**Product**
A folding industrial quadcopter with a stabilised ball camera below and a carrier for air-measuring instruments on top.

**Who needs it, and why**
Inspection and environmental crews look at plant and sample the air above it in one flight. They work from a van, often on rough ground and in rain.

**Goals**
- Packs down, and is made ready again, by hand without tools.
- Batteries can be changed without restarting the electronics.
- Knows its position and heading from satellites, and senses obstacles on all sides, above and below.
- Carries gas, temperature and humidity sensors with their own radio, supplied at 12 V, 2 A.

**Targets**
- 10,000 a year.
- Payload 2.7 kg in all, counted on the bare aircraft: camera, gimbal, instruments and any taller undercarriage are part of it. Take-off mass 9 kg at most.
- Full thrust at least 1.6 times the weight at 9 kg.
- 25 minutes in the air with camera and instruments.
- Ready to fly, without propellers: within 900 mm wide and 750 mm long.
- At least 250 mm between camera and ground; stands on a 15 degree slope in any direction.
- Camera pans 280 degrees each way, tilts from straight down to 25 degrees up, and stays level in a 30 degree bank.
- Withstands 3 g in landing and handling.

**Environment and interfaces**
- IP45; from -10 to 40 °C, including a start from a cold van.
- Batteries charge to 52.8 V, to suit the crews' chargers.

**Maker**
We make components for light equipment on our own moulding, die-casting and press lines. Our shop and regular suppliers also cover machining, extrusion, forging, sheet bending, tube work, welding, thermoforming, rubber, springs, coating, circuit boards and final assembly.

## Design

**Lift first, because it sets the plan**

At 9 kg the aircraft weighs 88 N, so each rotor hovers at 22 N. I design for 40 N a rotor: 160 N in all, 1.8 times the weight.

Propeller size decides the flight time. Four 533 mm discs cover 0.89 m², and the ideal hover power at 9 kg is 88.3^1.5 / √(2 × 1.225 × 0.89) = 561 W. With 457 mm propellers it would be about 650 W. Propellers of 610 mm would do better, but with the same gap between discs they stretch the aircraft to about 735 mm, which leaves little of the length allowance, and lengthen the arms. I take 533 mm with 254 mm pitch. The motors stand at x = ±294, y = ±372 in front and ±303 behind. The closest axes are 592 mm apart, which leaves 59 mm between discs.

The motors hang under the arm tips. On top they would put the discs between the antennas and the sky. The rear tips carry two satellite antennas 632 mm apart, so a 10 mm error between them turns the heading by only 0.9 degrees. The front tips carry the radio link.

If the propeller turns 70% of its shaft power into ideal power, 22 N takes 200 W. At an estimated 2,950 rpm that is 0.65 N m, exactly the continuous rating of the 6009 motor I buy as a kit. Full thrust takes about 1.2 N m at 4,000 rpm, against a peak of 1.3 N m. The shaft runs in two 688 bearings. The motor base is die-cast aluminium and carries heat out of the stator.

**An arm that folds without play**

Detachable arms would need a power plug in the weather at each root. Folding arms keep their leads whole, so I hinge them 42 mm outside the frame. The rear hinges lean 22.5 degrees, and those arms fold up over the front ones.

A front arm loads its hinge with 40 N × 292 mm = 11.7 N m. The hinge pin's eye is only 7 mm wide, so 0.03 mm of play there would become 1.3 mm at the motor. The pin therefore only guides the fold. A sleeve screws onto the stub by an M32 × 2 thread, seats on a cone of the knuckle and pulls the butt faces together. In its thinnest round, between the grip ribs, the bending and the 420 N of preload give about 9 MPa; moist glass-filled nylon breaks at roughly 100. Creep and fatigue at the thread are still to be tested. An over-centre latch would be quicker, but it pulls on one side only.

The arm tube is bought carbon, 25 × 23 mm. At the cross-pin holes it sees about 30 MPa nominal, even if the spigot inside takes nothing. The pin sits 7.5 mm off centre, so power, signal and coax pass beside it as a flat braid. Two slack turns in the tube give the 25 mm that folding draws out.

At 40,000 a year each, stubs, knuckles and tip housings are die-cast in A380. Only seats, threads and holes are machined.

**Two batteries and a body round them**

One large battery would leave the electronics dead during a change. Two packs slide in from the rear, each with its own socket, and one alone feeds the boards. They hold 2 × 45.6 V × 5.935 Ah = 541 Wh. A quarter-turn bar on the spine between them blocks both, and a switched plunger lets the motors start only when the bar is shut.

The centre frame is two mouldings in PA6-GF30 that clamp the arm stubs and leg sockets in the arm plane. It is ribbed where the loads enter; a machined plate frame would still need a housing. Nose and sensor hood are PC-ABS. Twelve small cameras and six rangers look out all round, up and down.

The power board feeds each arm through a 20 A fuse and makes 5 V and three separate 12 V rails of 3.5 A, for processor, gimbal and instruments. The processor's cooling air runs through a filtered duct of its own, apart from the boards. In the cold, a 60 ohm foil warms each pack with 52.8² / 60 = 46 W.

**Legs tall enough for a hanging ball**

A camera on the nose would allow shorter legs, but the body would block its view to the rear. I hang the ball 154 mm ahead of the centre and 201 mm under the arms. The packs, centred 42 mm behind, balance most of it.

The legs are 22 × 20 mm carbon tubes leaning 24.5 degrees. Standing at 9 kg, each carries 44 N at a lever of 228 mm. That is 10 N m, or about 35 MPa at the snap button's hole, and roughly 105 MPa at 3 g. A carbon cross tube joins the two sockets and keeps this bending off the frame. Each leg comes off with a bayonet collar.

**Three axes and their wires**

Yaw, roll and pitch use the same bought direct-drive motor, with hollow shaft, encoder and two bearings. Geared servos would be stronger, but their backlash would show in the picture. Each motor gives 0.1 N m continuously and 0.16 N m peak. Even if the whole 0.98 kg gimbal hung 10 mm off an axis, it would need 0.096 N m. Wind and the leads' drag come on top, so the real offset and the motors' heating must be measured before release. Arm, fork and ball are die-cast halves with 1.5 mm walls, and the leads run inside them and through the shafts. A pin stops roll and pitch; on yaw a loose ring between pin and lug allows 330 degrees each way. Four silicone dampers carry the gimbal, and two steel cords catch it if they tear.

**Assembly and service**

Arms and leg bridge are laid into the lower frame. The deck, with spine, nose and power board, closes over them, and 16 screws from below clamp everything. The arms' power leads are plugged in from above before the processor, duct, top plate and hood go on. Instruments, legs, gimbal, propellers and batteries follow. Blades change in pairs, with two screws and the hub plate, and the gimbal comes off with a twist ring.

**Check against the brief**

- Yearly volume: met by the choice of process; shells, joints and brackets are moulded, cast or stamped, and the tubes are bought.
- Take-off mass, 9 kg: to be checked by weighing; I budget 7.53 kg with camera and instruments, though the parts as drawn may come nearer 8.2 kg, and stronger motors and a parachute would bring that to about 8.9 kg.
- Payload, 2.7 kg: missed as drawn, and still to be tested. It needs a bare aircraft of 6.3 kg. At 8.2 kg fitted out, the bare aircraft would be about 6.8 kg and leave 2.2 kg. Stronger motors and a parachute add an estimated 0.2 and 0.5 kg, which leaves 1.5 kg. The bare aircraft's castings and frame mouldings weigh only some 1.6 kg by their volume and can't lose the missing 1.2 kg; they must lose what their strength allows, and for the rest I must ask the buyer whether less payload will do.
- Thrust: 1.8 times the weight by calculation; to be tested.
- Flight time: to be tested. At 60% overall efficiency, 40 W for electronics and 80% of the charge, I expect 34 minutes at 7.5 kg and 26 at 9 kg.
- Size: met, 811 × 657 mm.
- Ground clearance: met, 303 mm under the ball.
- Slope: met by calculation; even with the centre of mass 600 mm up, it tips only at about 21 degrees lengthwise and 28 sideways.
- Camera: met on each axis; 320 degrees each way, 120 down to 30 up, and roll from -90 to +60. Looking toward the lowered side in a 30 degree bank, a level view uses up all of the upward tilt. Looking 25 degrees up as well would take 55, so I must ask the buyer whether both are needed at once; if so, the pitch stop's window must grow.
- 3 g: to be tested, above all on one skid's end.
- IP45: missed at the logger board; elsewhere to be tested, and at risk. Seams are lipped, and the motors and battery plugs have seals. The logger board lies open on the carrier and needs a cover that still lets air reach the gas sensor. The gimbal has unsealed running gaps. The notch by which the yaw's stop pin comes in would stand 2.8 mm open; a 2 mm neoprene cord, glued in once the pin has passed, leaves the 0.8 mm running gap, which the 1 mm test wire can't enter. The belly's drain slots are 0.8 mm wide too, because 1 mm would be right at the wire's limit. Each has a felt wick, or surface tension could hold water back until it reaches the flight controller. Draining, and jets on the running gaps, remain to be tested.
- Cold and heat: to be tested.
- Packing down without tools: missed by the instruments' mast, which is screwed on and stays up; it needs a foot that releases by hand. Arms, blades and legs fold or release by hand.
- Battery change: met, if the packs are changed one after the other. The open lock frees both.
- Battery voltage and instrument supply: met, 52.8 V full and 12 V at 2 A. The gas sensor, the temperature and humidity sensor and their radio are fitted.
- Position, heading and obstacle sensing: fitted; accuracy to be tested.

Two weak spots I can't accept, because the aircraft could fall on someone: the motors have no continuous reserve at 9 kg, and the loss of one rotor loses the aircraft. It needs motors with a longer stator, sized by a heat run at 9 kg and 40 °C, and a parachute that fires by itself and stops the rotors. Room for it, clear of the upward sensors and the mast, must still be found.

I accept the other weak spots. The gimbal's motors are bedded in epoxy, so a casing is replaced with its motor. The yaw axis must run to its stop at power-up to learn which turn it is on. The instruments' radio sits on the right leg and must be unplugged before that leg comes off.

I haven't drawn any of these changes into the model that follows, and I won't release it without them; only on the payload and the upward tilt in a bank may the buyer decide otherwise.

design.py (build123d, millimetres) builds the pieces and their assembly, and ends with product, the parts list, where each made piece names the folder of its shop programs. Its other words: bodies: what moves as one, the first standing still; joins: how the copies of a body hold; joints: a tree, each at 0 in the pose drawn; stops: copies that meet at the end of a range; couples: gears, screws, belts and cables; followers: pushed along until they touch; cables: drawn only; order: each copy with the way it comes from, and how far; show: about six seconds of the product at work; bends: pressed aside as the other moves; yearly: how many are made in a year; spec: the ratings, loads, sizes and flows of such a product; drives: what moves each axis; tools: tool points with their payload; balances: it walks, flies, swims or balances. Part 1 of 4:

FILE: design.py
"""Folding industrial quadcopter with long legs, a ball camera on a three-axis gimbal and an instrument carrier on top."""
import math
from itertools import count

from build123d import *


# ---------------------------------------------------------------- skeleton: x forward, y left, z up
ARM_Z = 565  # the plane of the arms over the floor; heights on the airframe count from it
FRONT_MOTOR, FRONT_HEADING, FRONT_LENGTH = (294, 372), 58.5, 292  # length: hinge to motor axis
REAR_MOTOR, REAR_HEADING, REAR_LENGTH = (-294, 303), 125, 248
REAR_TILT = 22.5  # the rear hinges lean, so that these arms fold up over the front ones
FOLD = 112.5
ROTOR_HEADINGS = (0, 54, 90, -36)  # front left, front right, rear left, rear right
SKID_Y, SKID_Z, SKID_LENGTH, LEG_LEAN = 322, 15, 504, 24.5
BALL_X, BALL_Z = 154, -201

# ---------------------------------------------------------------- arm root, hinge and lock sleeve
ARM_D, LEG_D, TUBE_WALL, GLUE = 25, 22, 1, 0.1  # glue: play on the diameter of a bonded seat
ROOT_D, ROOT_FLATS, ROOT_BORE, ROOT_DEPTH = 28, 24, 21, 36
ROOT_NECK = (-31, -13)  # the octagonal neck, from the frame's wall
HORN = 42  # frame's wall to hinge
PIN_D, PIN_LENGTH, PIN_PLAY, PIN_PRESS, PIN_OFFSET, EYE_R, EYE_WIDTH = 4, 20, 0.03, 0.03, 7.5, 4.6, 7
HINGE_D, KNUCKLE_LENGTH, SPIGOT_LENGTH = 28.8, 18, 32
WIRE_WAY, HARNESS_Y, HARNESS = 12, -5, (11, 3.6)  # the passage to each side of the hinge; the leads lie in it side by side, in a flat braid
FOLD_WASHER, FOLD_GAP = 1, 0.8  # a friction washer on each side of the eye, free and squeezed
CROSS_PIN, DOWEL_PRESS, KNUCKLE_PIN_X, TIP_PIN_X, TEE_PIN_Z = 4, 0.02, 34, -32, 34  # pins that clock and secure the bonded tubes
SLEEVE_D, SLEEVE_START, SLEEVE_LENGTH, SLEEVE_FLANGE, STUB_BOSS_X = 37, -18, 40, 39, -27
THREAD_D, THREAD_PITCH, THREAD_LENGTH, THREAD_RELIEF, RELIEF_D = 32, 2, 9, 4, 32.4  # M32 x 2 between sleeve and stub
CONE_ANGLE, CONE_LENGTH, DRAG_X, DRAG_SEAT = 30, 3, 12.5, 26.5  # the knuckle's seat for the sleeve, and the groove of the sleeve's O-ring
LUG_FROM, LUG_TO, LUG_HEIGHT, LUG_HALF, TWIST = 5.5, 8.9, 2, 3, 90  # bayonet lugs, from the mouth of their ring
LUG_RAMP, RING_PLAY, RING_DRAFT = (2.2, 0.55), 0.1, 0.65  # a lug's lead-in: run and rise; a ring's play a side
CORD, SQUEEZED, LIP, STRETCH = 1.5, 1.2, 2.8, 0.5  # the O-ring under each ring's lip
CATCH_D, CATCH_HOLE, CATCH_STRIP = 5, 5.2, (5.5, 0.3)  # the snap button that latches a bayonet ring

# ---------------------------------------------------------------- arm tip: heights from the tube's axis, x outward from the motor's
MOTOR_D, SKIRT_Z, TIP_TOP, TIP_WALL = 67, -31, 17, 1.8
CLAMP_D, CLAMP_END, CLAMP_WEB, TUBE_END = 31, -39, -24, -6
CLAMP_BANDS = (-20, -11)
COLUMN = [(31.2, 17.5, 10.5), (-5, 17.5, 5)]  # outlines give the left half: x, y, corner radius
LAMP_WIDTH, LAMP_HEIGHT, LAMP_X = 10, 26, 27.5
POD_SCREWS, POD_BOSS, POD_HOLE = [(7.5, 5.5), (7.5, -5.5)], 10.5, 8.6  # from inside the tip into a front antenna's foot
RTK_SCREWS, RTK_BOSS, RTK_FLOOR = [(17, 8.3), (17, -8.3)], 7, 2  # from above, after the motor's screws, which the antenna overhangs
COAX_X, COAX_D = 20, 8
ANTENNA_TOP, RTK_X, RTK_D, RTK_RIM, RTK_TOP = 92, 16, 52, 29, 72
MOTOR_SCREWS = [(sx * 13, sy * 23.5) for sx in (1, -1) for sy in (1, -1)]
MOTOR_SCREW_Z, DRIVE_Z, DRIVE_D, DRIVE_HOLE, BOARD = -22.3, -29, 60, 14, 1.6
PHASE_X, PHASE_PITCH, PHASE_WIRE = -24, 9, 1.8

# ---------------------------------------------------------------- motor 6009 and propeller 21 x 10 inch
SHAFT_D, BEARING_D, BEARING_WIDTH = 8, 16, 5  # bearing 688
BEARINGS_Z, BEARING_SEAT, BASE_WEB = (-34.5, -47), BEARING_D - 0.01, 3  # seats N7
BOSS_NECK = 19  # the bearing boss over the web keeps clear of the drive's solder joints
SHAFT_PRESS, SHAFT_SLIP, BELL_BORE = 0.04, 0.02, 7  # the shaft is pressed into the bell up to its shoulder, and slides through the bearings
RIM_SEAL, RIM_GAP = (63, 1.8), 1.4  # the O-ring between the base's rim and the tip
STATOR_D, STATOR_BORE, STATOR_Z, STACK, SLOTS, POLES = 60, 36, -46, 9, 24, 28
RING_BORE, RING_Z, RING_TOP, BELL_Z = 64.4, -48.5, -35.5, -52
SHIM, CLIP_GROOVE, CLIP_WIDTH, PILOT_D = 0.5, 6, 0.75, 5  # clip DIN 6799 6
PIVOT_R, PAD_Z, PAD_D, BLADE_EYE = 25, -58.5, 14, 20
BUSH_D, BUSH_BORE, BUSH_PILOT, BUSH_PLAY = 8, 4.2, 2.5, 0.03  # each bush stands in a bored seat of the bell
WASHER, WAVE_GAP, BLADE_ROOT, HUB_PLATE = 1, 0.7, 4.5, 2
BLADE_Z = PAD_Z - WASHER - BLADE_ROOT / 2
HUB_Z = PAD_Z - 2 * WASHER - BLADE_ROOT - WAVE_GAP
PROP_D, PROP_PITCH = 533, 254
# From the pivot, chord, leading edge, thickness, share of the full pitch angle, height of the section's middle.
# The middles cone upward, so that the centrifugal pull (590 N at 4000 rpm) cancels most of the thrust's bending in the neck.
BLADE = [(3, 18, 9, 4.2, 0, 0), (11, 20, 9.5, 4.2, 0.03, 0), (22, 29, 12, 4.4, 0.36, -0.7), (35, 40, 15, 4.4, 0.68, -1.4), (55, 47, 17, 4.2, 0.9, -0.8), (82, 46, 17, 3.7, 1, 1),
         (110, 42, 16, 3.3, 1, 3), (140, 37, 14, 2.9, 1, 5), (170, 31, 12, 2.5, 1, 7), (198, 25, 10, 2.1, 1, 9), (220, 20, 7, 1.8, 1, 10.5), (233, 15, 4, 1.6, 1, 11.4),
         (PROP_D / 2 - PIVOT_R, 9, 1, 1.4, 1, 12)]
BLADE_PARTING = -0.2  # of the mould, at the root
BLADE_SWING = (-127, 141)  # until a blade meets the hub plate or the bell

# ---------------------------------------------------------------- body
WALL = 2.2
WAIST, DECK_Z, BELLY_Z, HORN_HALF = 56, 16, -36, 23
BELLY = [(113, 30, 12), (84, 52, 12), (-84, 52, 12), (-113, 13, 10)]
ROOT_SCREW, FRAME_SLIT = (-22, 17.5), 0.4  # the slit between the frames lets their screws clamp the stubs
DRAINS = [(x, side * y) for x, y in ((76, 32), (-84, 15)) for side in (1, -1)]  # slots in the belly
DRAIN_WIDTH, DRAIN_DRAFT = 0.8, 5  # too narrow for the test wire of 1
ARM_SADDLES = (ROOT_NECK[0] + 1, ROOT_SCREW[0] - 3, ROOT_NECK[1] - 1)  # ribs round a stub's neck: the inner two share the 500 N of full thrust
FRAME_SCREWS = [(48, 44), (48, -44), (-58, 40), (-58, -40)]
BAY_TOP, BAY_REAR, BAY_FRONT, SPINE_HALF = 105, -116, 32.6, 11.5
NOSE_FOOT = [(120, 40, 8), (85, 69, 10), (33.6, 69, 4)]
NOSE_TOP = [(140, 44, 8), (96, 71, 10), (BAY_FRONT, 71, 4)]
VENT_Y, VENT_WIDTH, VENT_HEIGHT, VENT_Z, PILOT_Z = 53, 16, 4, (72, 78, 84, 90, 96), 82
SPINE_POSTS, NOSE_POSTS, POST_LENGTH = [(-96, 0), (14, 0)], [(100, 34), (100, -34)], 85
STACK_X, STACK_SCREWS = 61, [(sx * 18, sy * 24) for sx in (1, -1) for sy in (1, -1)]
POWER_SIZE, POWER_Z, STACK_SPACER = (46, 128), 24, 35
PROCESSOR_SIZE, SINK_LENGTH, SINK_BASE, FIN_HEIGHT, FINS, FIN_PITCH, FAN = (46, 84, 6), 60, 2, 27, 6, 4.7, 30
FAN_Y, FAN_DEPTH, DUCT_WALL, DUCT_THROAT, FILTER = 33, 10, 1.4, 13.2, 2
DECK_HOLE, TOP_HOLE = (97, 0, 22, 33), (92, 0, 22, 44)  # cable ways: x, y, length, width
FLIGHT_SIZE, FLIGHT_Z, FLIGHT_SCREWS = (90, 46), -27.5, [(sx * 40, sy * 18) for sx in (1, -1) for sy in (1, -1)]
ISOLATOR_NECK, ISOLATOR_LIP = 4, 1.5  # the flight controller floats on four silicone grommets
KEEL_Y, KEEL_HALF, KEEL_Z = 18.4, 125, 5.5  # ribs under the deck
RECEIVER_X, RECEIVER_SIZE = -56, (40, 33, 7)
PLATE = [*NOSE_TOP[:2], (BAY_FRONT, 71, 3), (24, 62, 3), (-108, 62, 5), (-117, 53, 5)]
HOOD_Z, HOOD_TOP, SENSOR_Z = BAY_TOP + WALL, 134, 118
HOOD = [(124, 40, 8), (90, 62, 12), (-108, 62, 6), (-117, 53, 6)]
HOOD_SCREWS, HOOD_PAD = [(x, sy * 46) for x in (-88, -16, 46) for sy in (1, -1)], 3.5  # pad: the roof under the carrier's spacers
SIDE_SENSORS, FRONT_BASE, REAR_BASE = (-48, 13, 74), 28, 43  # side: camera, ranger, camera; half the base of each stereo pair
UP_SENSORS, DOWN_SENSORS = (-58, 30), (-70, 25)
TOP_BEACON_X, BUTTON_X, PORT_X, LOW_BEACON_X = -24, -94, 50, -92
HUB_X, HUB_SIZE, COMPASS_AT, COMPASS_SIZE = 10, (36, 32, 5), (-80, 22), (12, 12, 4)  # under the hood's roof, 125 above the motors' leads
SENSOR_BODY, BEZEL_D = 14, 16.5
LENS_D, RANGER_SIZE, BEACON_D, PILOT_LENS, PORT_SIZE = 12, (20, 10), 14, 16, (16, 10)

# ---------------------------------------------------------------- batteries and their lock
PACK_REAR, PACK_FRONT, PACK_Y, PACK_HALF, PACK_LOW, PACK_HIGH, PACK_WALL = -117, 32.4, 42, 30, 18.5, 101.5, 1.8
RAIL_HALF, RAIL_PLAY, RAIL_POINT, GUIDE_HEIGHT, GUIDE_FLARE, PACK_STEP = 2, 0.2, 6, 2.2, 3, 1.2
SWELL_ROOM, PACK_VENT_Z = 6.4, 84  # the cells may grow 9% into a foam pad; a membrane in the front wall lets gas out
PACK_STOP_X, PACK_STOP_Y, PLUG_SPARE, PLUG_GASKET = 32.3, 21, 1, (33, 19, 1.6)  # two pads on the nose stop a pack before its plug bottoms
PACK_PANEL, PACK_GRIP = (-98, 20, 28, 92), (26, 30, 34)
CELLS_X, PACK_BOARD_X, PACK_BOARD_SIZE = (-111, 17), 20, (78, 56.2)
PLUG_Z, PLUG_SIZE, PLUG_END, SOCKET_SIZE, SOCKET_X = 32, (22, 9), 50, (16, 28, 12.8), 38
GAUGE_Z, GAUGE_D = 88, 8
LOCK_Z, LOCK_LENGTH, LOCK_HUB, LOCK_PLATE, LOCK_JOURNAL = 62, 54, 23, 2.4, 6.2
LOCK_STOP, LOCK_STOP_ARC, LOCK_TURN = (6.5, 8.7), 20, 90  # the stop lug: radii and half its arc
DETENT_R, DETENT_D, DETENT_LENGTH, DETENT_BALL, DETENT_SEAT, DETENT_LEAD_X = 7.8, 5, 11, 3.5, 2.6, -102.5
LOCK_X = PACK_REAR - 0.2

# ---------------------------------------------------------------- legs: s runs down the leg from the elbow of its socket
LEG_SPAN = (ARM_Z - SKID_Z) / math.cos(math.radians(LEG_LEAN))
ELBOW = SKID_Y - WAIST - (ARM_Z - SKID_Z) * math.tan(math.radians(LEG_LEAN))
SOCKET_D, SOCKET_MOUTH, LEG_RING, COLLAR_D, COLLAR_START = 27, 50, 10, 35, 35.5
TEE_D, TEE_HALF, TEE_HEIGHT, LEG_FOOT, LEG_LENGTH = 28, 20, 44, 14, 572
CAP_D, CAP_LENGTH, CAP_END = 2 * SKID_Z, 26, 4
RADIO_X, RADIO_D, RADIO_SPAN, WHIP_BASE, WHIP_TIP = 26, 30, (315, 420), 286, 189  # up the right leg from its skid
BANDS = {"radio": (402, 7), "whip base": (289, 24), "whip": (262, 7), "lead": (478, 7), "foot": (45, 22)}  # place, width
RADIO_LEADS = ((3.6, 4.8), (3, 1.5))  # outer and inner: diameter, and distance from the edge or tube that they are tied to
TIE_BAND, TIE_HOLE, TIE_INSET, CARRIER_TIE_X, BRACKET_TIE_X = (2.5, 1), 3.4, 6, 155, 74  # two ties keep these leads from propellers and cameras

# ---------------------------------------------------------------- gimbal: heights from the ball's centre
BRACKET_SCREWS, BRACKET_SPACER, BRACKET_HALF, SHEET = [(x, sy * 20) for x in (62, 92) for sy in (1, -1)], 18, 29, 2.5
DAMPERS, DAMPER_GAP, DAMPER_NECK, DAMPER_D = [(sx * 34, sy * 42) for sx in (1, -1) for sy in (1, -1)], 15, 9, 16
LEAD_HOLE = (77, 0, 12)  # in the belly
GIMBAL_LEADS = ((2.4, 0, -1.5), (1.6, -0.9, 1.2), (1.2, 1.1, 1.1))  # supply, link and video: diameter, and place at the mount
MOUNT_HOLE, TWIST_CATCH, TWIST_DISH = 10, 6.5, 9.5
MOUNT_TOP = BELLY_Z - BRACKET_SPACER - 2 * SHEET - DAMPER_GAP - BALL_Z
MOUNT_D, MOUNT_RIM, MOUNT_SCREWS, TWIST_RING_D, TWIST_RING_TOP = 50, 112, [(17, 0), (0, 17), (-17, 0), (0, -17)], 58, 125.5
YAW_D, YAW_FLANGE, YAW_FACE, YAW_HUB = 46, 3, 94, (77, 91)
SERVO_D, SERVO_LENGTH, SERVO_BORE, SERVO_SCREW_R = 38, 16, 10, 14.5  # gimbal motor; its bore passes an 8-way JST SH plug
SERVO_FLANGE, SERVO_NECK, SERVO_COLLAR, SERVO_FLATS = (20, 3), (16, 7.3), (20, 8.7), 13  # diameter, end
CASE_FLATS, CASE_STEP = 34, 12.3  # two flats on the motor case's tail
BALL_R, HEAD_HALF, HEAD_FRONT, FORK_BACK, ROLL_END, CAST_WALL, RUNNING_GAP = 61, 31, 50, -74, -100, 1.5, 0.8
YAW_ARM = [(0, 90, 1), (-37, 90, 14), (-99, 28, 14), (-99, 0, 1), (-78, 0, 1), (-78, 31, 8), (-31, 78, 8), (0, 78, 1)]
FORK = [(-62.5, 8, 20), (-58.3, 24, 20), (-53, 32.6, 3), (-10, 32.6, 2), (-10, 56, 2), (-47, 55, 14), (FORK_BACK, 23, 14)]
YAW_ARM_SCREWS = [(-32, 82.3, -68), (-82.3, 29, -22)]  # x, y, and the way to the wall that the boss is tied to
FORK_SCREWS = [(x, side * 37.5, -side * 90) for x in (-33, 33) for side in (1, -1)]
HEAD_SCREWS, CAMERA_HALF, CAMERA_X, CAMERA_LENS = [(x, side * 25.4, side * 90) for x in (-19, 35) for side in (1, -1)], 20, (-28, 28), 36
GIMBAL_BOARD_X, GIMBAL_BOARD, GIMBAL_BOARD_SCREWS = -32, (56, 52), [(sx * 11, sy * 14) for sx in (1, -1) for sy in (1, -1)]
CHEEK_ROOM = 95.6  # across the inside of a cheek of the fork
CASING_TAP = 7.5  # depth of the tapped holes
DOWEL_D, DOWEL_PLAY, DOWEL_DEPTH = 2, 0.02, 5  # two dowels locate the halves of each casing
YAW_ARM_DOWELS, FORK_DOWELS, HEAD_DOWELS = [(17, 80.5, -90), (-96.4, -11, 180)], [(0, -56, -90), (28, 48.5, 60)], [(-40, 27, 90), (-40, -27, -90)]
STOP_PIN, STOP_LENGTH, STOP_SPARE, STOP_REACH, STOP_R, STOP_WINDOW = 4, 8, 1, 2.4, 13.5, 32  # on roll and pitch a pin runs in a half-round window, 6 degrees beyond the range
YAW_PIN_R, YAW_RING, YAW_TAB, YAW_LUG = 16, (27, 20.3, 2), (20.6, 4), (19.3, 6.6)  # on yaw it takes a loose ring along to a lug: 330 degrees each way
NOTCH, NOTCH_CORD = (-55, -28), 2  # the yaw stop pin's way into the housing: its angles, and the square cord that closes it
YAW_RANGE, ROLL_RANGE, PITCH_RANGE = (-320, 320), (-90, 60), (-120, 30)
IDLER_Y = -37.4  # outer face of the pitch axis's second bearing

# ---------------------------------------------------------------- instrument carrier and mast
CARRIER_X, CARRIER_SCREWS, CARRIER_SPACERS, CARRIER_SHEET = 72, [(sx * 25, sy * 28) for sx in (1, -1) for sy in (1, -1)], (20, 15), SHEET
CARRIER_SPAN, CARRIER_HALF, LOGGER_SIZE = (36, 166), 36, (64, 66)
GAS_SENSOR_X, GAS_SENSOR_SIZE = 10, (40, 28)  # on the logger board
MAST_X, MAST_LEAN, MAST_D, MAST_RISE, MAST_SEAT = 151, 19, 12, 108, 6
MAST_FLANGE = (-36, 14, 13.5, 3.5)  # from, to, half width, thickness
SENSOR_SCREWS = [(-27, 6.5), (-27, -6.5)]
MAST_SCREWS = [*SENSOR_SCREWS, (9, 9.5), (9, -9.5)]

# ---------------------------------------------------------------- pads and plugs on the boards
DRIVE_PADS, DRIVE_PORT = [(12, 4.8), (12, -4.8)], (21.5, 0)
ARM_PORTS, ARM_PIN_HOLE, ARM_SOCKET, ARM_PLUG_HEIGHT = [[(13, side * y), (18, side * y)] for y in (13.5, 4.5) for side in (1, -1)], 1.8, 10, 19  # XT30: plus and minus
POWER_PORTS = {"processor": (-9, 0), "flight": (-9, 13), "gimbal": (-17.5, -12), "port": (-17.5, 1.5), "button": (-18, 13)}
FLIGHT_PORTS = {"front left": (29, 14), "front right": (29, -14), "rear left": (-29, 14), "rear right": (-29, -14), "supply": (38, 0), "receiver": (-38, 0), "processor": (15, 16), "compass": (19, -2)}
GIMBAL_PORTS = {"supply": (21, -13), "link": (-12, 21), "yaw": (22, 0), "roll": (0, -21), "pitch": (0, 21), "camera": (-24, 0)}
LOGGER_PORTS = {"supply": (-26, 0), "mast": (12, 27), "radio": (12, -27)}
CELL_PADS = [(-8, 18), (-8, -18), (24, 0)]  # plus, minus, taps and thermistor
FOIL_PADS, FOIL_OHMS = [(-12, 24.5), (12, -24.5)], 60  # the cells' heating foil: plus, switched minus
PHASE_PADS = [(PHASE_X, k * PHASE_PITCH) for k in (1, 0, -1)]
WIRE_HOLES = {0.25: 0.85, 1.5: 2.15, 2.5: 3, 4: 3.75}  # by the wire's section
BLADE_POSTS, POST_HOLE = [(x, side * y) for side in (1, -1) for x in (-2, 2) for y in (4.4, 8.4)], 2  # of the battery's plug and socket

CUT, KEEP = Mode.SUBTRACT, Mode.INTERSECT
X_UP, Y_UP = Rot(0, 90, 0), Rot(-90, 0, 0)  # lay a feature's z along x or y


# ================================================================ features
def slope(degrees):
    return math.tan(math.radians(degrees))


def polar(r, degrees):
    return r * math.cos(math.radians(degrees)), r * math.sin(math.radians(degrees))


def both(half):
    """A whole outline, anticlockwise, from its left half."""
    return [*half, *[(x, -y, r) for x, y, r in reversed(half)]]


def oblong(x0, x1, y0, y1, r=0.0):
    return [(x1, y1, r), (x0, y1, r), (x0, y0, r), (x1, y0, r)]


def centred(length, width, r=0.0):
    return oblong(-length / 2, length / 2, -width / 2, width / 2, r)


def outline(corners, z=0.0, inset=0.0):
    """The wire at height z round anticlockwise corners (x, y, radius), drawn in by inset."""
    spots, bends = [Vector(x, y, z) for x, y, _ in corners], []
    for k, spot in enumerate(spots):
        a, b = (spot - spots[k - 1]).normalized(), (spots[(k + 1) % len(spots)] - spot).normalized()
        turn, inward = math.atan2(a.cross(b).Z, a.dot(b)), Vector(-a.Y - b.Y, a.X + b.X).normalized()
        spot += inward * (inset / math.cos(turn / 2))
        r = corners[k][2] and max(corners[k][2] - (inset if turn > 0 else -inset), 0.3)
        run, sag = r * math.tan(abs(turn) / 2), math.copysign(r / math.cos(turn / 2) - r, turn)
        bends.append((spot - a * run, spot + inward * sag, spot + b * run) if r else (spot,))
    edges = []
    for bend, following in zip(bends, bends[1:] + bends[:1]):
        if len(bend) > 1:
            edges.append(Edge.make_three_point_arc(*bend))
        edges.append(Edge.make_line(bend[-1], following[0]))
    return Wire(edges)


def stack(corners, *levels):
    """A solid through one outline at levels (z, inset): drafted walls and chamfers. A level may bring its own corners."""
    return Solid.make_loft([outline(level[2] if len(level) > 2 else corners, level[0], level[1]) for level in levels], ruled=True)


def drafted(corners, z0, z1, draft=1.0):
    """An extrusion from z0 that narrows toward z1."""
    if not draft:
        return Solid.extrude(Face(outline(corners, z0)), (0, 0, z1 - z0))
    return stack(corners, (z0, 0), (z1, abs(z1 - z0) * slope(draft)))


def tub(corners, levels, wall=0.0):
    """The body of a shell, its levels running from the open rim to the closed end; with wall, the room inside it."""
    if not wall:
        return stack(corners, *levels)
    way = math.copysign(1, levels[-1][0] - levels[0][0])
    spots = [Vector(level[1], way * level[0]) for level in levels]
    runs = [*((b - a).normalized() for a, b in zip(spots, spots[1:])), Vector(1, 0)]
    normals = [Vector(run.Y, -run.X) for run in runs]
    moved = [spots[0] + Vector(wall / runs[0].Y, 0) - runs[0] * 0.5]
    moved += [spot + (m + n) * (wall / (1 + m.dot(n))) for spot, m, n in zip(spots[1:], normals, normals[1:])]
    return stack(corners, *[(way * spot.Y, spot.X, *level[2:]) for spot, level in zip(moved, levels)])


def turned(*profile):
    """A solid of revolution about z through (radius, z)."""
    return Solid.revolve(Face(Wire.make_polygon([(r, 0, z) for r, z in profile])), 360, Axis.Z)


def peg(d, z0, z1, draft=0.0):
    """A pin or boss along z, d across at z0, that narrows toward z1."""
    return turned((0, z0), (d / 2, z0), (d / 2 - abs(z1 - z0) * slope(draft), z1), (0, z1))


def ring(d, bore, z0, z1):
    return turned((bore / 2, z0), (d / 2, z0), (d / 2, z1), (bore / 2, z1))


def sector(r0, r1, a0, a1, z0, z1):
    """A part of a ring about z, from angle a0 to a1."""
    return Rot(0, 0, a0) * Solid.revolve(Face(Wire.make_polygon([(r0, 0, z0), (r1, 0, z0), (r1, 0, z1), (r0, 0, z1)])), a1 - a0, Axis.Z)


def block(x0, x1, y0, y1, z0, z1):
    return Solid.make_box(x1 - x0, y1 - y0, z1 - z0, Plane((x0, y0, z0)))


def roofed(corners, height, draft=1.0):
    """An extrusion to both sides of the parting plane z = 0, drafted both ways."""
    return stack(corners, (-height, height * slope(draft)), (0, 0), (height, height * slope(draft)))


def barrel(d, x0, x1, edge=0.0, draft=1.0):
    """A drum along x that lies in the parting plane, its ends drafted; edge: the chamfer at x0."""
    drum = turned((0, x0 - 1), (d / 2 - edge - 1, x0 - 1), (d / 2, x0 + edge), (d / 2, x1 + 1), (0, x1 + 1)) if edge else peg(d, x0 - 1, x1 + 1)
    return (X_UP * drum).intersect(roofed(oblong(x0, x1, -d, d), d / 2 + 1, draft)).solid()


def slot(length, width, z0, z1, draft=0.0):
    """A round-ended slot or plug, long in x."""
    return drafted(centred(length, width, width / 2 - 0.05), z0, z1, draft)


def octagon(flats, turn=0.0):
    return [(*polar(flats / 2 / math.cos(math.pi / 8), turn + 45 * k), 0) for k in range(8)]


def hexagon(flats):
    return [(*polar(flats / math.sqrt(3), 60 * k), 0) for k in range(6)]


def spots(points, z=0.0):
    return Locations(*[(x, y, z) for x, y, *_ in points])


# ================================================================ places
AIRFRAME = Pos(0, 0, ARM_Z)
SIDES = (1, -1)
ARM_NAMES = ("front left", "front right", "rear left", "rear right")
ARM_LENGTHS = (FRONT_LENGTH, FRONT_LENGTH, REAR_LENGTH, REAR_LENGTH)
ARM_ROLLS = (0, 180, 180 - REAR_TILT, REAR_TILT)
CLOCKWISE = (True, False, False, True)
TIPS = [Pos(x, side * y) * Rot(0, 0, side * heading) for (x, y), heading in ((FRONT_MOTOR, FRONT_HEADING), (REAR_MOTOR, REAR_HEADING)) for side in SIDES]
ARM_ROOTS = [tip * Pos(-length - HORN, 0) for tip, length in zip(TIPS, ARM_LENGTHS)]
LEG_ROOTS = [Pos(0, side * WAIST) * Rot(0, 0, side * 90) for side in SIDES]
LEG_AXIS = Pos(ELBOW, 0) * Rot(0, 0, LEG_LEAN - 90)  # in the socket, whose y is up: x runs down the leg


def at(place, x=0.0, y=0.0, z=0.0):
    return list((place * Pos(x, y, z)).position)


def way(place, x=0.0, y=0.0, z=0.0):
    return list((place * Pos(x, y, z)).position - place.position)


def hood_face(x, y, heading):
    """A window in the hood's wall: z looks out from the wall's inner face."""
    return Pos(x, y, SENSOR_Z) * Rot(0, 0, heading) * Pos(-WALL - 0.7, 0) * X_UP * Rot(0, 0, 90)


def roof_face(x, y):
    return Pos(x, y, HOOD_TOP - WALL) * Rot(0, 0, 90)


def belly_face(x, y):
    return Pos(x, y, BELLY_Z + WALL) * Rot(180, 0, 90)


HOOD_FRONT, HOOD_SIDE, HOOD_REAR = HOOD[0][0], HOOD[1][1], HOOD[3][0]
WALL_CAMERAS = [*[hood_face(HOOD_FRONT, side * FRONT_BASE, 0) for side in SIDES], *[hood_face(HOOD_REAR, side * REAR_BASE, 180) for side in SIDES],
                *[hood_face(x, side * HOOD_SIDE, side * 90) for side in SIDES for x in SIDE_SENSORS[::2]]]
WALL_RANGERS = [hood_face(HOOD_FRONT, 0, 0), hood_face(HOOD_REAR, 0, 180), *[hood_face(SIDE_SENSORS[1], side * HOOD_SIDE, side * 90) for side in SIDES]]
HUB, COMPASSES = Pos(HUB_X, 0, HOOD_TOP - WALL), [Pos(COMPASS_AT[0], side * COMPASS_AT[1], HOOD_TOP - WALL) for side in SIDES]
UP_CAMERAS, UP_RANGER = [roof_face(UP_SENSORS[0], side * UP_SENSORS[1]) for side in SIDES], roof_face(UP_SENSORS[0], 0)
DOWN_CAMERAS, DOWN_RANGER = [belly_face(DOWN_SENSORS[0], side * DOWN_SENSORS[1]) for side in SIDES], belly_face(DOWN_SENSORS[0], 0)
BEACONS, BUTTON, PORT = [roof_face(TOP_BEACON_X, 0), belly_face(LOW_BEACON_X, 0)], roof_face(BUTTON_X, 0), roof_face(PORT_X, 0)
PILOT_CAMERA = Pos(NOSE_FOOT[0][0] + (NOSE_TOP[0][0] - NOSE_FOOT[0][0]) * (PILOT_Z - DECK_Z) / (BAY_TOP - DECK_Z) - 5, 0, PILOT_Z) * X_UP
STACK_SPOTS = [(STACK_X + x, y) for x, y in STACK_SCREWS]
CARRIER_SPOTS = [(CARRIER_X + x, y) for x, y in CARRIER_SCREWS]
ROOT_SPOTS = [at(root, ROOT_SCREW[0], side * ROOT_SCREW[1])[:2] for root in ARM_ROOTS + LEG_ROOTS for side in SIDES]


def horn(root, back, side, r):
    return (*at(root, -back, side * HORN_HALF)[:2], r)


FRAME = [horn(ARM_ROOTS[0], 40, -1, 14), horn(ARM_ROOTS[0], 0, -1, 3), horn(ARM_ROOTS[0], 0, 1, 3), horn(ARM_ROOTS[0], 40, 1, 14), (44, 65, 8), (32, WAIST, 8),
         (horn(ARM_ROOTS[2], 28, -1, 0)[0], WAIST, 14), horn(ARM_ROOTS[2], 0, -1, 3), horn(ARM_ROOTS[2], 0, 1, 3), horn(ARM_ROOTS[2], 44, 1, 12)]


# ================================================================ arms
def root_shank(reach):
    """The end of a stub or leg socket that the two frames clamp: an octagonal neck between two rounds."""
    r, (rear, front) = ROOT_D / 2, ROOT_NECK
    with BuildPart() as shank:
        add(X_UP * turned((0, -ROOT_DEPTH), (r - 0.6, -ROOT_DEPTH), (r, -ROOT_DEPTH + 0.6), (r, rear - 2), (r - 3, rear + 1), (r - 3, front - 1), (r, front + 2), (r, reach), (0, reach)))
        add(X_UP * drafted(octagon(ROOT_FLATS), rear - 2, front + 2, 0))
    return shank.part


def lugs(d):
    """Two bayonet lugs on a round of diameter d along x; x = 0 is the mouth of their ring, which their ramps draw onto its O-ring."""
    foot, top, (run, rise) = d / 2 - 1, d / 2 + LUG_HEIGHT, LUG_RAMP
    corners = [(LUG_TO, LUG_HALF, 0), (LUG_FROM, LUG_HALF, 0), (LUG_FROM, run - LUG_HALF, 0), (LUG_FROM + rise, -LUG_HALF, 0), (LUG_TO, -LUG_HALF, 0)]
    lug = stack(corners, (foot, -0.06), (top, 0))
    return [lug, Rot(180, 0, 0) * lug]


def window_half(d):
    return (d / 2 + LUG_HEIGHT + LUG_HALF) * math.sin(math.radians(TWIST / 2)) + 0.05


def lock_window(d):
    """The slot in which a lug travels a quarter turn, open to the outside, where it shows the lock's state."""
    start = LUG_FROM - 0.02 + d / 6 * slope(RING_DRAFT)  # the drafted face bears on the lug at the end of its travel
    return stack(oblong(start, LUG_TO + 0.6, -window_half(d), window_half(d)), (d / 8, 0), (d / 2 + 12, -(3 * d / 8 + 12) * slope(RING_DRAFT)))


def lock_bore(d, seat, lip_bore):
    r = d / 2 + RING_PLAY
    mouth = r + seat * slope(RING_DRAFT)
    return X_UP * turned((0, -0.5), (mouth + 1, -0.5), (mouth, 0.5), (r, seat), (lip_bore / 2, seat), (lip_bore / 2, seat + LIP), (0, seat + LIP))


def lock_entry(d):
    """The two grooves by which the lugs reach their windows."""
    reach = d / 2 + LUG_HEIGHT + 0.3
    return Rot(-TWIST / 2, 0, 0) * X_UP * drafted(oblong(-reach, reach, -LUG_HALF - 0.35, LUG_HALF + 0.35), -1, LUG_FROM + 0.5, 1)


def grip(outside, end, lip_bore, ribs):
    """The outside of a ring that is turned by hand, along x from its mouth: a plain band, then ribs."""
    big, band = outside / 2, LUG_TO + 2.6
    rib = X_UP * stack(oblong(big - 2.8, big - 0.25, -1.3, 1.3, 0.5), (band - 1, 0), (end - 5, (end - band) * slope(0.7)))
    return [X_UP * turned((0, 0), (big, 0), (big - 0.15, band), (big - 1.4, band + 1), (big - 1.8, end - 3), (lip_bore / 2 + 1.4, end), (0, end)),
            *[Rot(360 / ribs * (k + 0.5), 0, 0) * rib for k in range(ribs)]]


def lock_ring(d, seat, lip_bore, outside, ribs):
    """A bayonet ring along x from its mouth: it slides over a round of diameter d, and its lip bears on an O-ring at seat."""
    with BuildPart() as part:
        add(grip(outside, seat + LIP, lip_bore, ribs))
        add([lock_bore(d, seat, lip_bore), lock_entry(d)], mode=CUT)
        add([lock_window(d), Rot(180, 0, 0) * lock_window(d)], mode=CUT)
    return part.part


LOCKED = Rot(-TWIST / 2, 0, 0)  # a bayonet ring on its lugs


def catch_hole(x):
    """For a snap button, along y of the ring."""
    return Pos(x, 0) * Y_UP * peg(CATCH_HOLE, 0, TWIST_RING_D)


def cross_hole(x, d=CROSS_PIN - DOWEL_PRESS):
    return Pos(x, 0) * peg(d, -20, 20)


def hinge_end():
    """The room that the other half of the hinge takes: beyond the butt face, and beyond the face that stops the fold."""
    x, y = polar(30, 90 + FOLD / 2)
    return stack(None, *[(z, 0, [(0, -20, 0), (30, -20, 0), (30, root + y, 0), (x, root + y, 0), (0, root, 0)]) for z, root in ((-20, PIN_OFFSET - 0.25), (0, PIN_OFFSET), (20, PIN_OFFSET - 0.25))])


def wire_way(x0, x1):
    """The half-round passage through the hinge, narrowing from x0; its mouth is flared where the leads bend round the eyes."""
    def corners(flare):
        return [(9.6, 1.4 + flare, 2), (-9.6, 1.4 + flare, 2), (-8.8, -6, 4), (-3.6, -10.6, 4), (3.6, -10.6, 4), (8.8, -6, 4)]

    return X_UP * stack(None, *[(x, abs(x - x0) * slope(1.5), corners(flare)) for x, flare in ((x0, 1.4), (-0.8 * x0, -0.2), (-2.5 * x0, -0.7), (x1, -0.7))])


def stub_thread(stock=0.0):
    """The collar that carries the sleeve's thread."""
    r, crest, start, end = HINGE_D / 2, THREAD_D / 2 + stock, SLEEVE_START, SLEEVE_START + THREAD_LENGTH
    return X_UP * turned((r - 1, start), (r, start), (crest, start + 1), (crest, end), (r, end + 1), (r - 1, end + 1))


def stub_casting():
    end = EYE_R + 1
    with BuildPart() as stub:
        add(Pos(-HORN, 0) * root_shank(3))
        add(X_UP * turned((0, 0.5 - HORN), (ROOT_D / 2 - 0.5, 0.5 - HORN), (HINGE_D / 2, 2 - HORN), (HINGE_D / 2, end), (0, end)))
        add(stub_thread())
        add([Pos(STUB_BOSS_X, 0) * Rot(turn, 0, 0) * turned((0, 12), (5, 12), (4.6, 15), (3.2, 16.4), (0, 17)) for turn in (0, 180)])
        add(hinge_end(), mode=CUT)
        eyes = Pos(0, PIN_OFFSET) * turned((0, -14), (EYE_R - 0.3, -14), (EYE_R, 0), (EYE_R - 0.3, 14), (0, 14))
        add(eyes.intersect(X_UP * peg(HINGE_D, -10, 10)))
        add(fork_slot(), mode=CUT)
        add(stub_bore(), mode=CUT)
        add(wire_way(1, -WIRE_WAY), mode=CUT)
    return stub.part


def make_arm_stub():
    with BuildPart() as stub:
        add(stub_casting())
        add(Pos(0, PIN_OFFSET) * peg(PIN_D - PIN_PRESS, -15, 15), mode=CUT)
    return stub.part


def fork_slot():
    half = EYE_WIDTH / 2 + FOLD_GAP - 0.1
    return X_UP * stack(oblong(-half, half, PIN_OFFSET - EYE_R - 0.2, 20), (-EYE_R - 0.3, 0), (EYE_R + 2, -0.15))


def stub_bore():
    start = -HORN - ROOT_DEPTH
    return X_UP * turned((0, start - 1), (ROOT_BORE / 2, start - 1), (ROOT_BORE / 2 - 0.9, -13), (5, -7), (0, -7))


SPIGOT_SEAT, CONE_TIP = ARM_D - 2 * TUBE_WALL - GLUE, HINGE_D / 2 - CONE_LENGTH * slope(CONE_ANGLE)


def knuckle_bore():
    end = KNUCKLE_LENGTH + SPIGOT_LENGTH
    return X_UP * turned((0, end + 1), (9.9, end + 1), (9.2, 13), (5, 7), (0, 7))


def knuckle_casting():
    r, seat, end = HINGE_D / 2, SPIGOT_SEAT / 2, KNUCKLE_LENGTH + SPIGOT_LENGTH
    with BuildPart() as knuckle:
        add(X_UP * turned((0, -1), (r, -1), (r, KNUCKLE_LENGTH - CONE_LENGTH), (CONE_TIP, KNUCKLE_LENGTH), (seat, KNUCKLE_LENGTH), (seat, end - 0.8), (seat - 0.4, end), (0, end)))
        add(X_UP * turned((DRAG_SEAT / 2, DRAG_X - 1), (r + 1, DRAG_X - 1.2), (r + 1, DRAG_X + 1.2), (DRAG_SEAT / 2, DRAG_X + 1)), mode=CUT)
        add(hinge_end().mirror(Plane.YZ), mode=CUT)
        with Locations((0, PIN_OFFSET)):
            add([peg(2 * EYE_R + 0.3, side * EYE_WIDTH / 2, side * 15, -1) for side in SIDES], mode=CUT)
            add(turned((0, -EYE_WIDTH / 2), (EYE_R - 0.1, -EYE_WIDTH / 2), (EYE_R, 0), (EYE_R - 0.1, EYE_WIDTH / 2), (0, EYE_WIDTH / 2)))
        add(knuckle_bore(), mode=CUT)
        add(wire_way(-1, WIRE_WAY), mode=CUT)
    return knuckle.part


def make_knuckle():
    with BuildPart() as knuckle:
        add(knuckle_casting())
        add(Pos(0, PIN_OFFSET) * peg(PIN_D + PIN_PLAY, -15, 15), mode=CUT)
        add(cross_hole(KNUCKLE_PIN_X), mode=CUT)
    return knuckle.part


def sleeve_moulding():
    """Along x from its mouth. Its cone seats on the knuckle's and draws the hinge's butt faces together."""
    seat, r = KNUCKLE_LENGTH - SLEEVE_START, (HINGE_D + RING_PLAY) / 2
    cone = seat - (r - CONE_TIP) / slope(CONE_ANGLE)
    with BuildPart() as sleeve:
        add(grip(SLEEVE_D, SLEEVE_LENGTH, 2 * CONE_TIP, 12))
        add(X_UP * turned((0, 0), (SLEEVE_FLANGE / 2, 0), (SLEEVE_FLANGE / 2 - 0.1, 1.5), (SLEEVE_D / 2 + 0.2, 2), (SLEEVE_D / 2, 16), (SLEEVE_D / 2 - 2, 18), (0, 18)))
        add(X_UP * turned((0, 0), (r + cone * slope(0.55), 0), (r, cone), (CONE_TIP, seat), (CONE_TIP, seat + 2), (CONE_TIP + 0.3, SLEEVE_LENGTH), (0, SLEEVE_LENGTH)), mode=CUT)
    return sleeve.part


def make_lock_sleeve():
    with BuildPart() as sleeve:
        add(sleeve_moulding())
        add(X_UP * peg(THREAD_D, 0, THREAD_LENGTH), mode=CUT)
        add(X_UP * peg(RELIEF_D, THREAD_LENGTH, THREAD_LENGTH + THREAD_RELIEF), mode=CUT)
    return sleeve.part


COLUMN_LEVELS = [(SKIRT_Z + 0.5, 0), (TIP_TOP, (TIP_TOP - SKIRT_Z) * slope(1.5))]


def skirt(wall=0.0):
    """The drum over the motor drive; with wall, the room in it."""
    r, low = MOTOR_D / 2 - wall, SKIRT_Z - bool(wall)
    return turned((0, low), (r, low), (r - 0.2, -24.5 - wall * 0.4), (r - 3 + wall * 0.6, -21.8 - wall), (0, -20 - wall))


def arch(x, r):
    """The section of the tube clamp where it stands on the skirt."""
    foot, (y, z) = r + 0.65, polar(r, 1.5)
    return Wire([Edge.make_line((x, -foot, -24), (x, foot, -24)), Edge.make_line((x, foot, -24), (x, y, z)),
                 Edge.make_three_point_arc((x, y, z), (x, 0, r), (x, -y, z)), Edge.make_line((x, -y, z), (x, -foot, -24))])


def clamp_pocket():
    """Cores out the web under the tube."""
    return drafted(oblong(CLAMP_WEB + TIP_WALL, TUBE_END - 0.5, -14, 14, 1), -25, -8, 2).cut(X_UP * peg(ARM_D + 4, CLAMP_END, 0))


def lamp_window(x0=LAMP_X, x1=LAMP_X + 5, play=0.0):
    return X_UP * stack(centred(LAMP_HEIGHT - play, LAMP_WIDTH - play, 4 - play / 2), *[(x, (LAMP_X - x) * slope(3)) for x in (x0, x1)])


def tip_casting():
    r = CLAMP_D / 2
    with BuildPart() as tip:
        add(skirt())
        add(tub(both(COLUMN), COLUMN_LEVELS))
        add(Solid.make_loft([arch(CLAMP_WEB, r), arch(0, r)], ruled=True))
        for x in CLAMP_BANDS:
            add(Solid.make_loft([arch(x + step, r + rise) for step, rise in ((-3, -0.4), (-1.6, 1), (1.6, 1), (3, -0.4))], ruled=True))
        add(X_UP * turned((0, CLAMP_END), (r - 1.1, CLAMP_END), (r - 0.5, CLAMP_END + 0.6), (r - 0.2, CLAMP_WEB + 1), (0, CLAMP_WEB + 1)))
        add(X_UP * stack(None, (CLAMP_END + 1, 0, oblong(13, 14.5, -2.8, 2.8)), (CLAMP_WEB + 0.5, 0, oblong(13, 21, -3.2, 3.2))))  # gusset under the tube
        add(stack(None, (-22, 0, oblong(1, 19, -18.3, 18.3)), (4, 0, oblong(1.7, 13, -17.6, 17.6)), (5.5, 0, oblong(2, 12, -16, 16))))  # raised cheeks
        add(X_UP * stack(centred(LAMP_HEIGHT + 5, LAMP_WIDTH + 5, 5), (LAMP_X + 2, 0), (LAMP_X + 4.2, 0.8)))  # the lamp's bezel
        add([skirt(TIP_WALL), tub(both(COLUMN), COLUMN_LEVELS, TIP_WALL), clamp_pocket()], mode=CUT)
        with spots(MOTOR_SCREWS):
            add(peg(8.6, -22.5, DRIVE_Z + BOARD, 3))
            add([peg(6.2, MOTOR_SCREW_Z, -19, -3), peg(3.4, MOTOR_SCREW_Z, DRIVE_Z, -1.5)], mode=CUT)
        with spots(POD_SCREWS):
            add(peg(3.2, TIP_TOP - TIP_WALL - 1, TIP_TOP + 1), mode=CUT)
        with spots(RTK_SCREWS):
            add(peg(6.8, TIP_TOP - 1, TIP_TOP - RTK_BOSS, 3))
        add([X_UP * peg(ARM_D + GLUE, CLAMP_END - 1, TUBE_END), X_UP * peg(20, TUBE_END - 1, 0, 1.5), lamp_window()], mode=CUT)
    return tip.part


def make_tip_housing():
    with BuildPart() as tip:
        add(tip_casting())
        with spots(RTK_SCREWS):
            add(peg(3, TIP_TOP - RTK_BOSS, TIP_TOP), mode=CUT)
        add([Pos(COAX_X, 0) * peg(COAX_D + GLUE, TIP_TOP - 3, TIP_TOP + 1), cross_hole(TIP_PIN_X)], mode=CUT)
    return tip.part


def make_lamp_lens():
    with BuildPart() as lens:
        add(lamp_window(LAMP_X + 0.5, LAMP_X + 5, GLUE))
        chamfer(lens.faces().sort_by(Axis.X)[-1].edges(), 0.8)
        add(X_UP * slot(LAMP_HEIGHT - 3.4, LAMP_WIDTH - 3.4, LAMP_X, LAMP_X + 3.2, 3), mode=CUT)
    return lens.part


def antenna_horn(wall=0.0):
    levels = [(TIP_TOP + 1 - 2 * bool(wall), 11, 29.4, 11), (34, 12, 29.1, 8.5), (ANTENNA_TOP - 1.5 - wall * 0.4, 13.4, 28.4, 5.8)]
    rows = [(z, wall, oblong(x0, x1, -half, half, 4.5)) for z, x0, x1, half in levels]
    return stack(None, *rows, (ANTENNA_TOP - wall, 1.5 + wall * 0.4, rows[-1][2]))


def make_antenna_cover():
    inset = COLUMN_LEVELS[1][1]
    with BuildPart() as cover:
        add(stack(both(COLUMN), (TIP_TOP, inset), (TIP_TOP + 2, inset + 0.1)))
        add(antenna_horn())
        with spots(POD_SCREWS):
            add(drafted(oblong(-3.3, 7.5, -3.3, 3.3, 3.1), TIP_TOP + 1, TIP_TOP + POD_BOSS))
            add(peg(2.45, TIP_TOP, TIP_TOP + POD_HOLE, 0.55), mode=CUT)
        add(antenna_horn(1.5), mode=CUT)
    return cover.part


def make_rtk_base():
    lip, floor = RTK_D / 2 - 1.75, TIP_TOP + RTK_FLOOR
    with BuildPart() as base:
        add(Pos(RTK_X, 0) * turned((0, TIP_TOP), (14.5, TIP_TOP), (14.7, RTK_RIM - 3.5), (lip - 1.5, RTK_RIM), (lip, RTK_RIM), (lip - 0.5, RTK_RIM + 5), (lip - 1.9, RTK_RIM + 5),
                                   (lip - 2, RTK_RIM + 2), (17, RTK_RIM + 2), (16.9, RTK_RIM - 0.5), (13, RTK_RIM - 2.4), (12.8, floor), (0, floor)))
        with spots(POD_SCREWS):
            add(peg(3, TIP_TOP, TIP_TOP - 1.5, 3))  # pegs that locate it
        with spots(RTK_SCREWS):
            add(peg(3.4, TIP_TOP - 1, floor + 1), mode=CUT)
        add(Pos(COAX_X, 0) * peg(COAX_D, TIP_TOP - 1, floor + 1), mode=CUT)
    return base.part


def rtk_dome(wall=0.0):
    r, low = RTK_D / 2 - wall, RTK_RIM - bool(wall)
    dome = turned((0, low), (r + (RTK_RIM - low) / 10, low), (r - (RTK_TOP - wall - RTK_RIM) / 10, RTK_TOP - wall), (0, RTK_TOP - wall))
    return dome.fillet(4 - wall, dome.edges().filter_by(GeomType.CIRCLE).sort_by(Axis.Z)[-1:])


def make_rtk_cap():
    with BuildPart() as cap:
        add(rtk_dome())
        add(rtk_dome(1.6), mode=CUT)
    return cap.part


# ================================================================ motors and propellers
BOSS_TOP, BOSS_END = BEARINGS_Z[0] + BEARING_WIDTH, BEARINGS_Z[1]
CLIP_Z = BOSS_TOP + WAVE_GAP + SHIM
SHAFT_TOP, SHAFT_SHOULDER, SHAFT_END = CLIP_Z + CLIP_WIDTH + 1.5, HUB_Z + 0.3, HUB_Z - HUB_PLATE - 0.5
STATOR_SEAT, SPIGOT_D, SPIGOT_TOP, BELL_FACE = STATOR_BORE - 0.04, RING_BORE - 0.04, RING_Z + 1.7, BELL_Z + 2.5
WEB_Z, BASE_LOW = SKIRT_Z - BASE_WEB, -34.6  # under the web and under the screw bosses


def phase_slot(z0, z1):
    return Pos(PHASE_X, 0) * Rot(0, 0, 90) * slot(2 * PHASE_PITCH + 5, 5, z0, z1)


def make_motor_base():
    r, seat, bore, shoulder = MOTOR_D / 2, STATOR_SEAT / 2, BEARING_SEAT / 2, STATOR_Z + STACK
    with BuildPart() as base:
        add(turned((r, SKIRT_Z - RIM_GAP), (r - 0.12, -34.8), (r - 1.7, -34.8), (r - 1.8, WEB_Z), (seat + 1.7, WEB_Z), (seat + 1.5, shoulder), (seat, shoulder), (seat, STATOR_Z + 0.4), (seat - 0.4, STATOR_Z),
                   (seat - 2, STATOR_Z), (seat - 2.5, WEB_Z), (11.3, WEB_Z), (10.7, BOSS_END), (bore + 0.3, BOSS_END), (bore, BOSS_END + 0.3), (bore, BOSS_END + BEARING_WIDTH),
                   (bore - 1, BOSS_END + BEARING_WIDTH), (bore - 1, BEARINGS_Z[0]), (bore, BEARINGS_Z[0]), (bore, BOSS_TOP - 0.3), (bore + 0.3, BOSS_TOP), (BOSS_NECK / 2, BOSS_TOP),
                   (BOSS_NECK / 2 + 0.1, SKIRT_Z), (29.9, SKIRT_Z), (30, SKIRT_Z + 1.4), (r - 2.1, SKIRT_Z + 1.4), (r - 1.95, SKIRT_Z - RIM_GAP)))
        with spots(MOTOR_SCREWS):
            add([peg(7, SKIRT_Z - 0.5, DRIVE_Z, 3), peg(6.4, SKIRT_Z - 1, BASE_LOW, 3)])
            add(peg(3, BASE_LOW - 1, DRIVE_Z + 1), mode=CUT)
        add(phase_slot(WEB_Z - 0.5, SKIRT_Z + 1), mode=CUT)
    return base.part

def make_bell():
    r, spigot, face = MOTOR_D / 2, SPIGOT_D / 2, BELL_FACE
    with BuildPart() as bell:
        add(turned((BELL_BORE / 2, BOSS_END), (5.1, BOSS_END), (5.2, face), (spigot - 1.8, face), (spigot - 1.65, SPIGOT_TOP), (spigot, SPIGOT_TOP), (spigot, RING_Z), (r, RING_Z),
                   (r - 0.1, BELL_Z + 1), (r - 1.1, BELL_Z), (7, BELL_Z), (6.7, PAD_Z), (BELL_BORE / 2, PAD_Z)))
        with PolarLocations(PIVOT_R, 2):
            add(peg(PAD_D, PAD_Z, BELL_Z + 0.5, -2))
            add([peg(4, PAD_Z, face + 1), peg(BUSH_D, PAD_Z, PAD_Z + BUSH_PILOT)], mode=CUT)
        window = drafted([(28, 8, 3), (12, 2.5, 2), (12, -2.5, 2), (28, -8, 3)], BELL_Z - 0.5, face + 0.5, 2)
        add([Rot(0, 0, turn + step) * window for turn in (0, 180) for step in (45, 90, 135)], mode=CUT)
    return bell.part


def make_motor_shaft():
    r, seat, end = (SHAFT_D - SHAFT_SLIP) / 2, (BELL_BORE + SHAFT_PRESS) / 2, SHAFT_END
    with BuildPart() as shaft:
        add(turned((0, end), (PILOT_D / 2 - 0.4, end), (PILOT_D / 2, end + 0.4), (PILOT_D / 2, SHAFT_SHOULDER), (seat - 0.4, SHAFT_SHOULDER), (seat, SHAFT_SHOULDER + 0.4),
                   (seat, BOSS_END), (r, BOSS_END), (r, SHAFT_TOP - 0.4), (r - 0.4, SHAFT_TOP), (0, SHAFT_TOP)))
        add(ring(SHAFT_D + 1, CLIP_GROOVE, CLIP_Z, CLIP_Z + CLIP_WIDTH), mode=CUT)
    return shaft.part


def make_pivot_bush():
    with BuildPart() as bush:
        add(ring(BUSH_D - BUSH_PLAY, BUSH_BORE, HUB_Z, PAD_Z + BUSH_PILOT))
        chamfer(bush.edges().filter_by(GeomType.CIRCLE).group_by(SortBy.RADIUS)[-1], 0.2)
    return bush.part


HUB_OUTLINE, HUB_HOLES = centred(2 * PIVOT_R + 14, 14, 6.5), [(PIVOT_R, 0, BUSH_BORE), (-PIVOT_R, 0, BUSH_BORE), (0, 0, PILOT_D + 0.1)]


def plate(corners, thickness, holes=(), windows=()):
    """A flat plate or bare board on z = 0, with round holes (x, y, d) and windows."""
    with BuildPart() as part:
        with BuildSketch():
            add(Face(outline(corners)))
            for x, y, d in holes:
                with Locations((x, y)):
                    Circle(d / 2, mode=CUT)
            for window in windows:
                add(Face(outline(window)), mode=CUT)
        extrude(amount=thickness)
    return part.part


def make_hub_plate():
    return plate(HUB_OUTLINE, HUB_PLATE, HUB_HOLES)


def blade_rows(number=49):
    """The blade's sections at even steps, on curves that never overshoot the given ones."""
    rates = [[(v - u) / (q[0] - p[0]) for u, v in zip(p, q)] for p, q in zip(BLADE, BLADE[1:])]
    slopes = [rates[0], *([2 * u * v / (u + v) if u * v > 0 else 0 for u, v in zip(p, q)] for p, q in zip(rates, rates[1:])), rates[-1]]
    rows = []
    for step in range(number):
        x = BLADE[0][0] + (BLADE[-1][0] - BLADE[0][0]) * step / (number - 1)
        k = max(i for i, row in enumerate(BLADE[:-1]) if row[0] <= x)
        h = BLADE[k + 1][0] - BLADE[k][0]
        t = (x - BLADE[k][0]) / h
        rows.append([(1 + 2 * t) * (1 - t) ** 2 * u + t * (1 - t) ** 2 * h * p + t * t * (3 - 2 * t) * v + t * t * (t - 1) * h * q
                     for u, v, p, q in zip(BLADE[k], BLADE[k + 1], slopes[k], slopes[k + 1])])
    return rows


def aerofoil(x, chord, lead, thick, share, rise):
    """Points round one section of the anticlockwise blade, from its leading edge over the top."""
    pitch, points = share * math.atan(PROP_PITCH / (2 * math.pi * (x + PIVOT_R))), []
    for k in range(24):
        back, side = (1 - math.cos(k * math.pi / 12)) / 2, math.sin(k * math.pi / 12) * bool(k % 12)
        half = abs(side) ** (0.7 - 0.35 * share * back) * thick / 2 * (1 - 0.35 * share * back ** 2)  # a blunt trailing edge
        up = math.copysign(half, side) + 0.12 * share * chord * (back * (1 - back) - 0.2)
        points.append(Vector(x, lead - back * chord * math.cos(pitch) - up * math.sin(pitch), rise + up * math.cos(pitch) + (0.5 - back) * chord * math.sin(pitch)))
    return points


def blade_section(row):
    points = aerofoil(*row) * 2
    runs = [(points[k + 1] - points[k - 1]) / 2 for k in range(25)]
    runs[24] *= 0.95  # the seam at the nose, where all sections start
    return Wire([Edge.make_spline(points[k:k + 3], [runs[k], runs[k + 2]], parameters=[0, 1, 2], scale=False) for k in range(0, 24, 2)])


def make_blade_ccw():
    r = BLADE_EYE / 2
    with BuildPart() as blade:
        add(Solid.make_loft([blade_section(row) for row in blade_rows()]))
        add(turned((0, -BLADE_ROOT / 2), (r - 0.1, -BLADE_ROOT / 2), (r, BLADE_PARTING), (r - 0.1, BLADE_ROOT / 2), (0, BLADE_ROOT / 2)))
        add(peg(BUSH_D + 0.2, -5, 5), mode=CUT)
    return blade.part


def make_blade_cw():
    with BuildPart() as blade:
        add(make_blade_ccw())
        mirror(about=Plane.XZ, mode=Mode.REPLACE)
    return blade.part


def holes(points, d):
    return [(x, y, d) for x, y in points]


DRIVE_HOLES = [(0, 0, DRIVE_HOLE), *holes(MOTOR_SCREWS, 3.2)]
DRIVE_LEADS = holes(DRIVE_PADS, WIRE_HOLES[2.5]) + holes(PHASE_PADS, WIRE_HOLES[1.5])


def make_motor_drive():
    with BuildPart() as board:
        with BuildSketch():
            Circle(DRIVE_D / 2)
            for x, y, d in DRIVE_HOLES + DRIVE_LEADS:
                with Locations((x, y)):
                    Circle(d / 2, mode=CUT)
        extrude(amount=BOARD)
    return board.part


# ================================================================ frame
def frame_levels(side):
    return [(0, 0), (side * 9, 0.25), (side * DECK_Z, 6)]


BELLY_LEVELS = [(-6, 0), (-27, 0.6), (BELLY_Z, 9)]
SCREW_LAND = 3  # what a screw's head bears on


def frame_bodies(side, wall=0.0):
    return [tub(both(FRAME), frame_levels(side), wall)] + [tub(both(BELLY), BELLY_LEVELS, wall)] * (side < 0)


def frame_wells():
    """The wells of the screws that draw the two frames together."""
    return [Pos(x, y) * peg(5.9, -SCREW_LAND, BELLY_Z - 1, -0.55) for x, y in ROOT_SPOTS + FRAME_SCREWS]


def frame_shell(side):
    """Either frame, with the saddles for the arm stubs and leg sockets and its screw bosses."""
    depth = DECK_Z if side > 0 else BELLY_Z
    with BuildPart() as fittings:
        for roots, saddles in ((ARM_ROOTS, ARM_SADDLES), (LEG_ROOTS, ARM_SADDLES[::2])):
            with Locations(*roots):
                add([drafted(oblong(x - 0.8, x + 0.8, -HORN_HALF + 0.5, HORN_HALF - 0.5), 0, depth, -0.55) for x in saddles])
        with spots(ROOT_SPOTS + FRAME_SCREWS):
            add(peg(6 if side > 0 else 8.8, 0, depth, -0.55))
        with Locations(*[root * Pos(ROOT_SCREW[0], 0) * Rot(0, 0, turn) for root in ARM_ROOTS for turn in (0, 180)]):
            add(drafted(oblong(-2.4, 2.4, ROOT_SCREW[1], HORN_HALF), 0, depth, -0.55))
        if side > 0:
            with Locations((0, KEEL_Y), (0, -KEEL_Y)):
                add(drafted(centred(2 * KEEL_HALF, 1.6), KEEL_Z, depth, -0.55))
            add(Y_UP * peg(ARM_D + 0.6, -KEEL_Y - 1.4, KEEL_Y + 1.4), mode=CUT)
        with BuildPart(mode=KEEP):
            add(frame_bodies(side, WALL / 2))
    with BuildPart() as shell:
        add(frame_bodies(side))
        add(frame_bodies(side, WALL), mode=CUT)
        add(fittings.part)
        if side > 0:
            add(stack(both(FRAME), (-1, 1.05), (1.5 + FRAME_SLIT, 1.15)).cut(stack(both(FRAME), (-2, WALL + 0.2), (3, WALL + 0.2))), mode=CUT)
        else:
            add(stack(both(FRAME), (-0.5, 1.2), (1.5, 1.28)).cut(stack(both(FRAME), (-1, WALL + 0.1), (2, WALL))))
        for root, roll in zip(ARM_ROOTS + LEG_ROOTS, (*ARM_ROLLS, 0, 0)):
            neck = octagon(ROOT_FLATS, roll % 45)
            if roll % 45:
                neck = [*neck[:2], (0, ROOT_FLATS / 2 + 0.15, 0), *neck[2:6], (0, -ROOT_FLATS / 2 - 0.15, 0), *neck[6:]]
            add([root * X_UP * peg(ROOT_D, ROOT_NECK[1] + 1, 3), root * X_UP * drafted(neck, ROOT_NECK[0] - 1, ROOT_NECK[1] + 1.5, 0)], mode=CUT)
            if side < 0:
                add(root * block(-8, 1, -ROOT_D / 2 - 0.5, ROOT_D / 2 + 0.5, 0, 2), mode=CUT)
    return shell.part
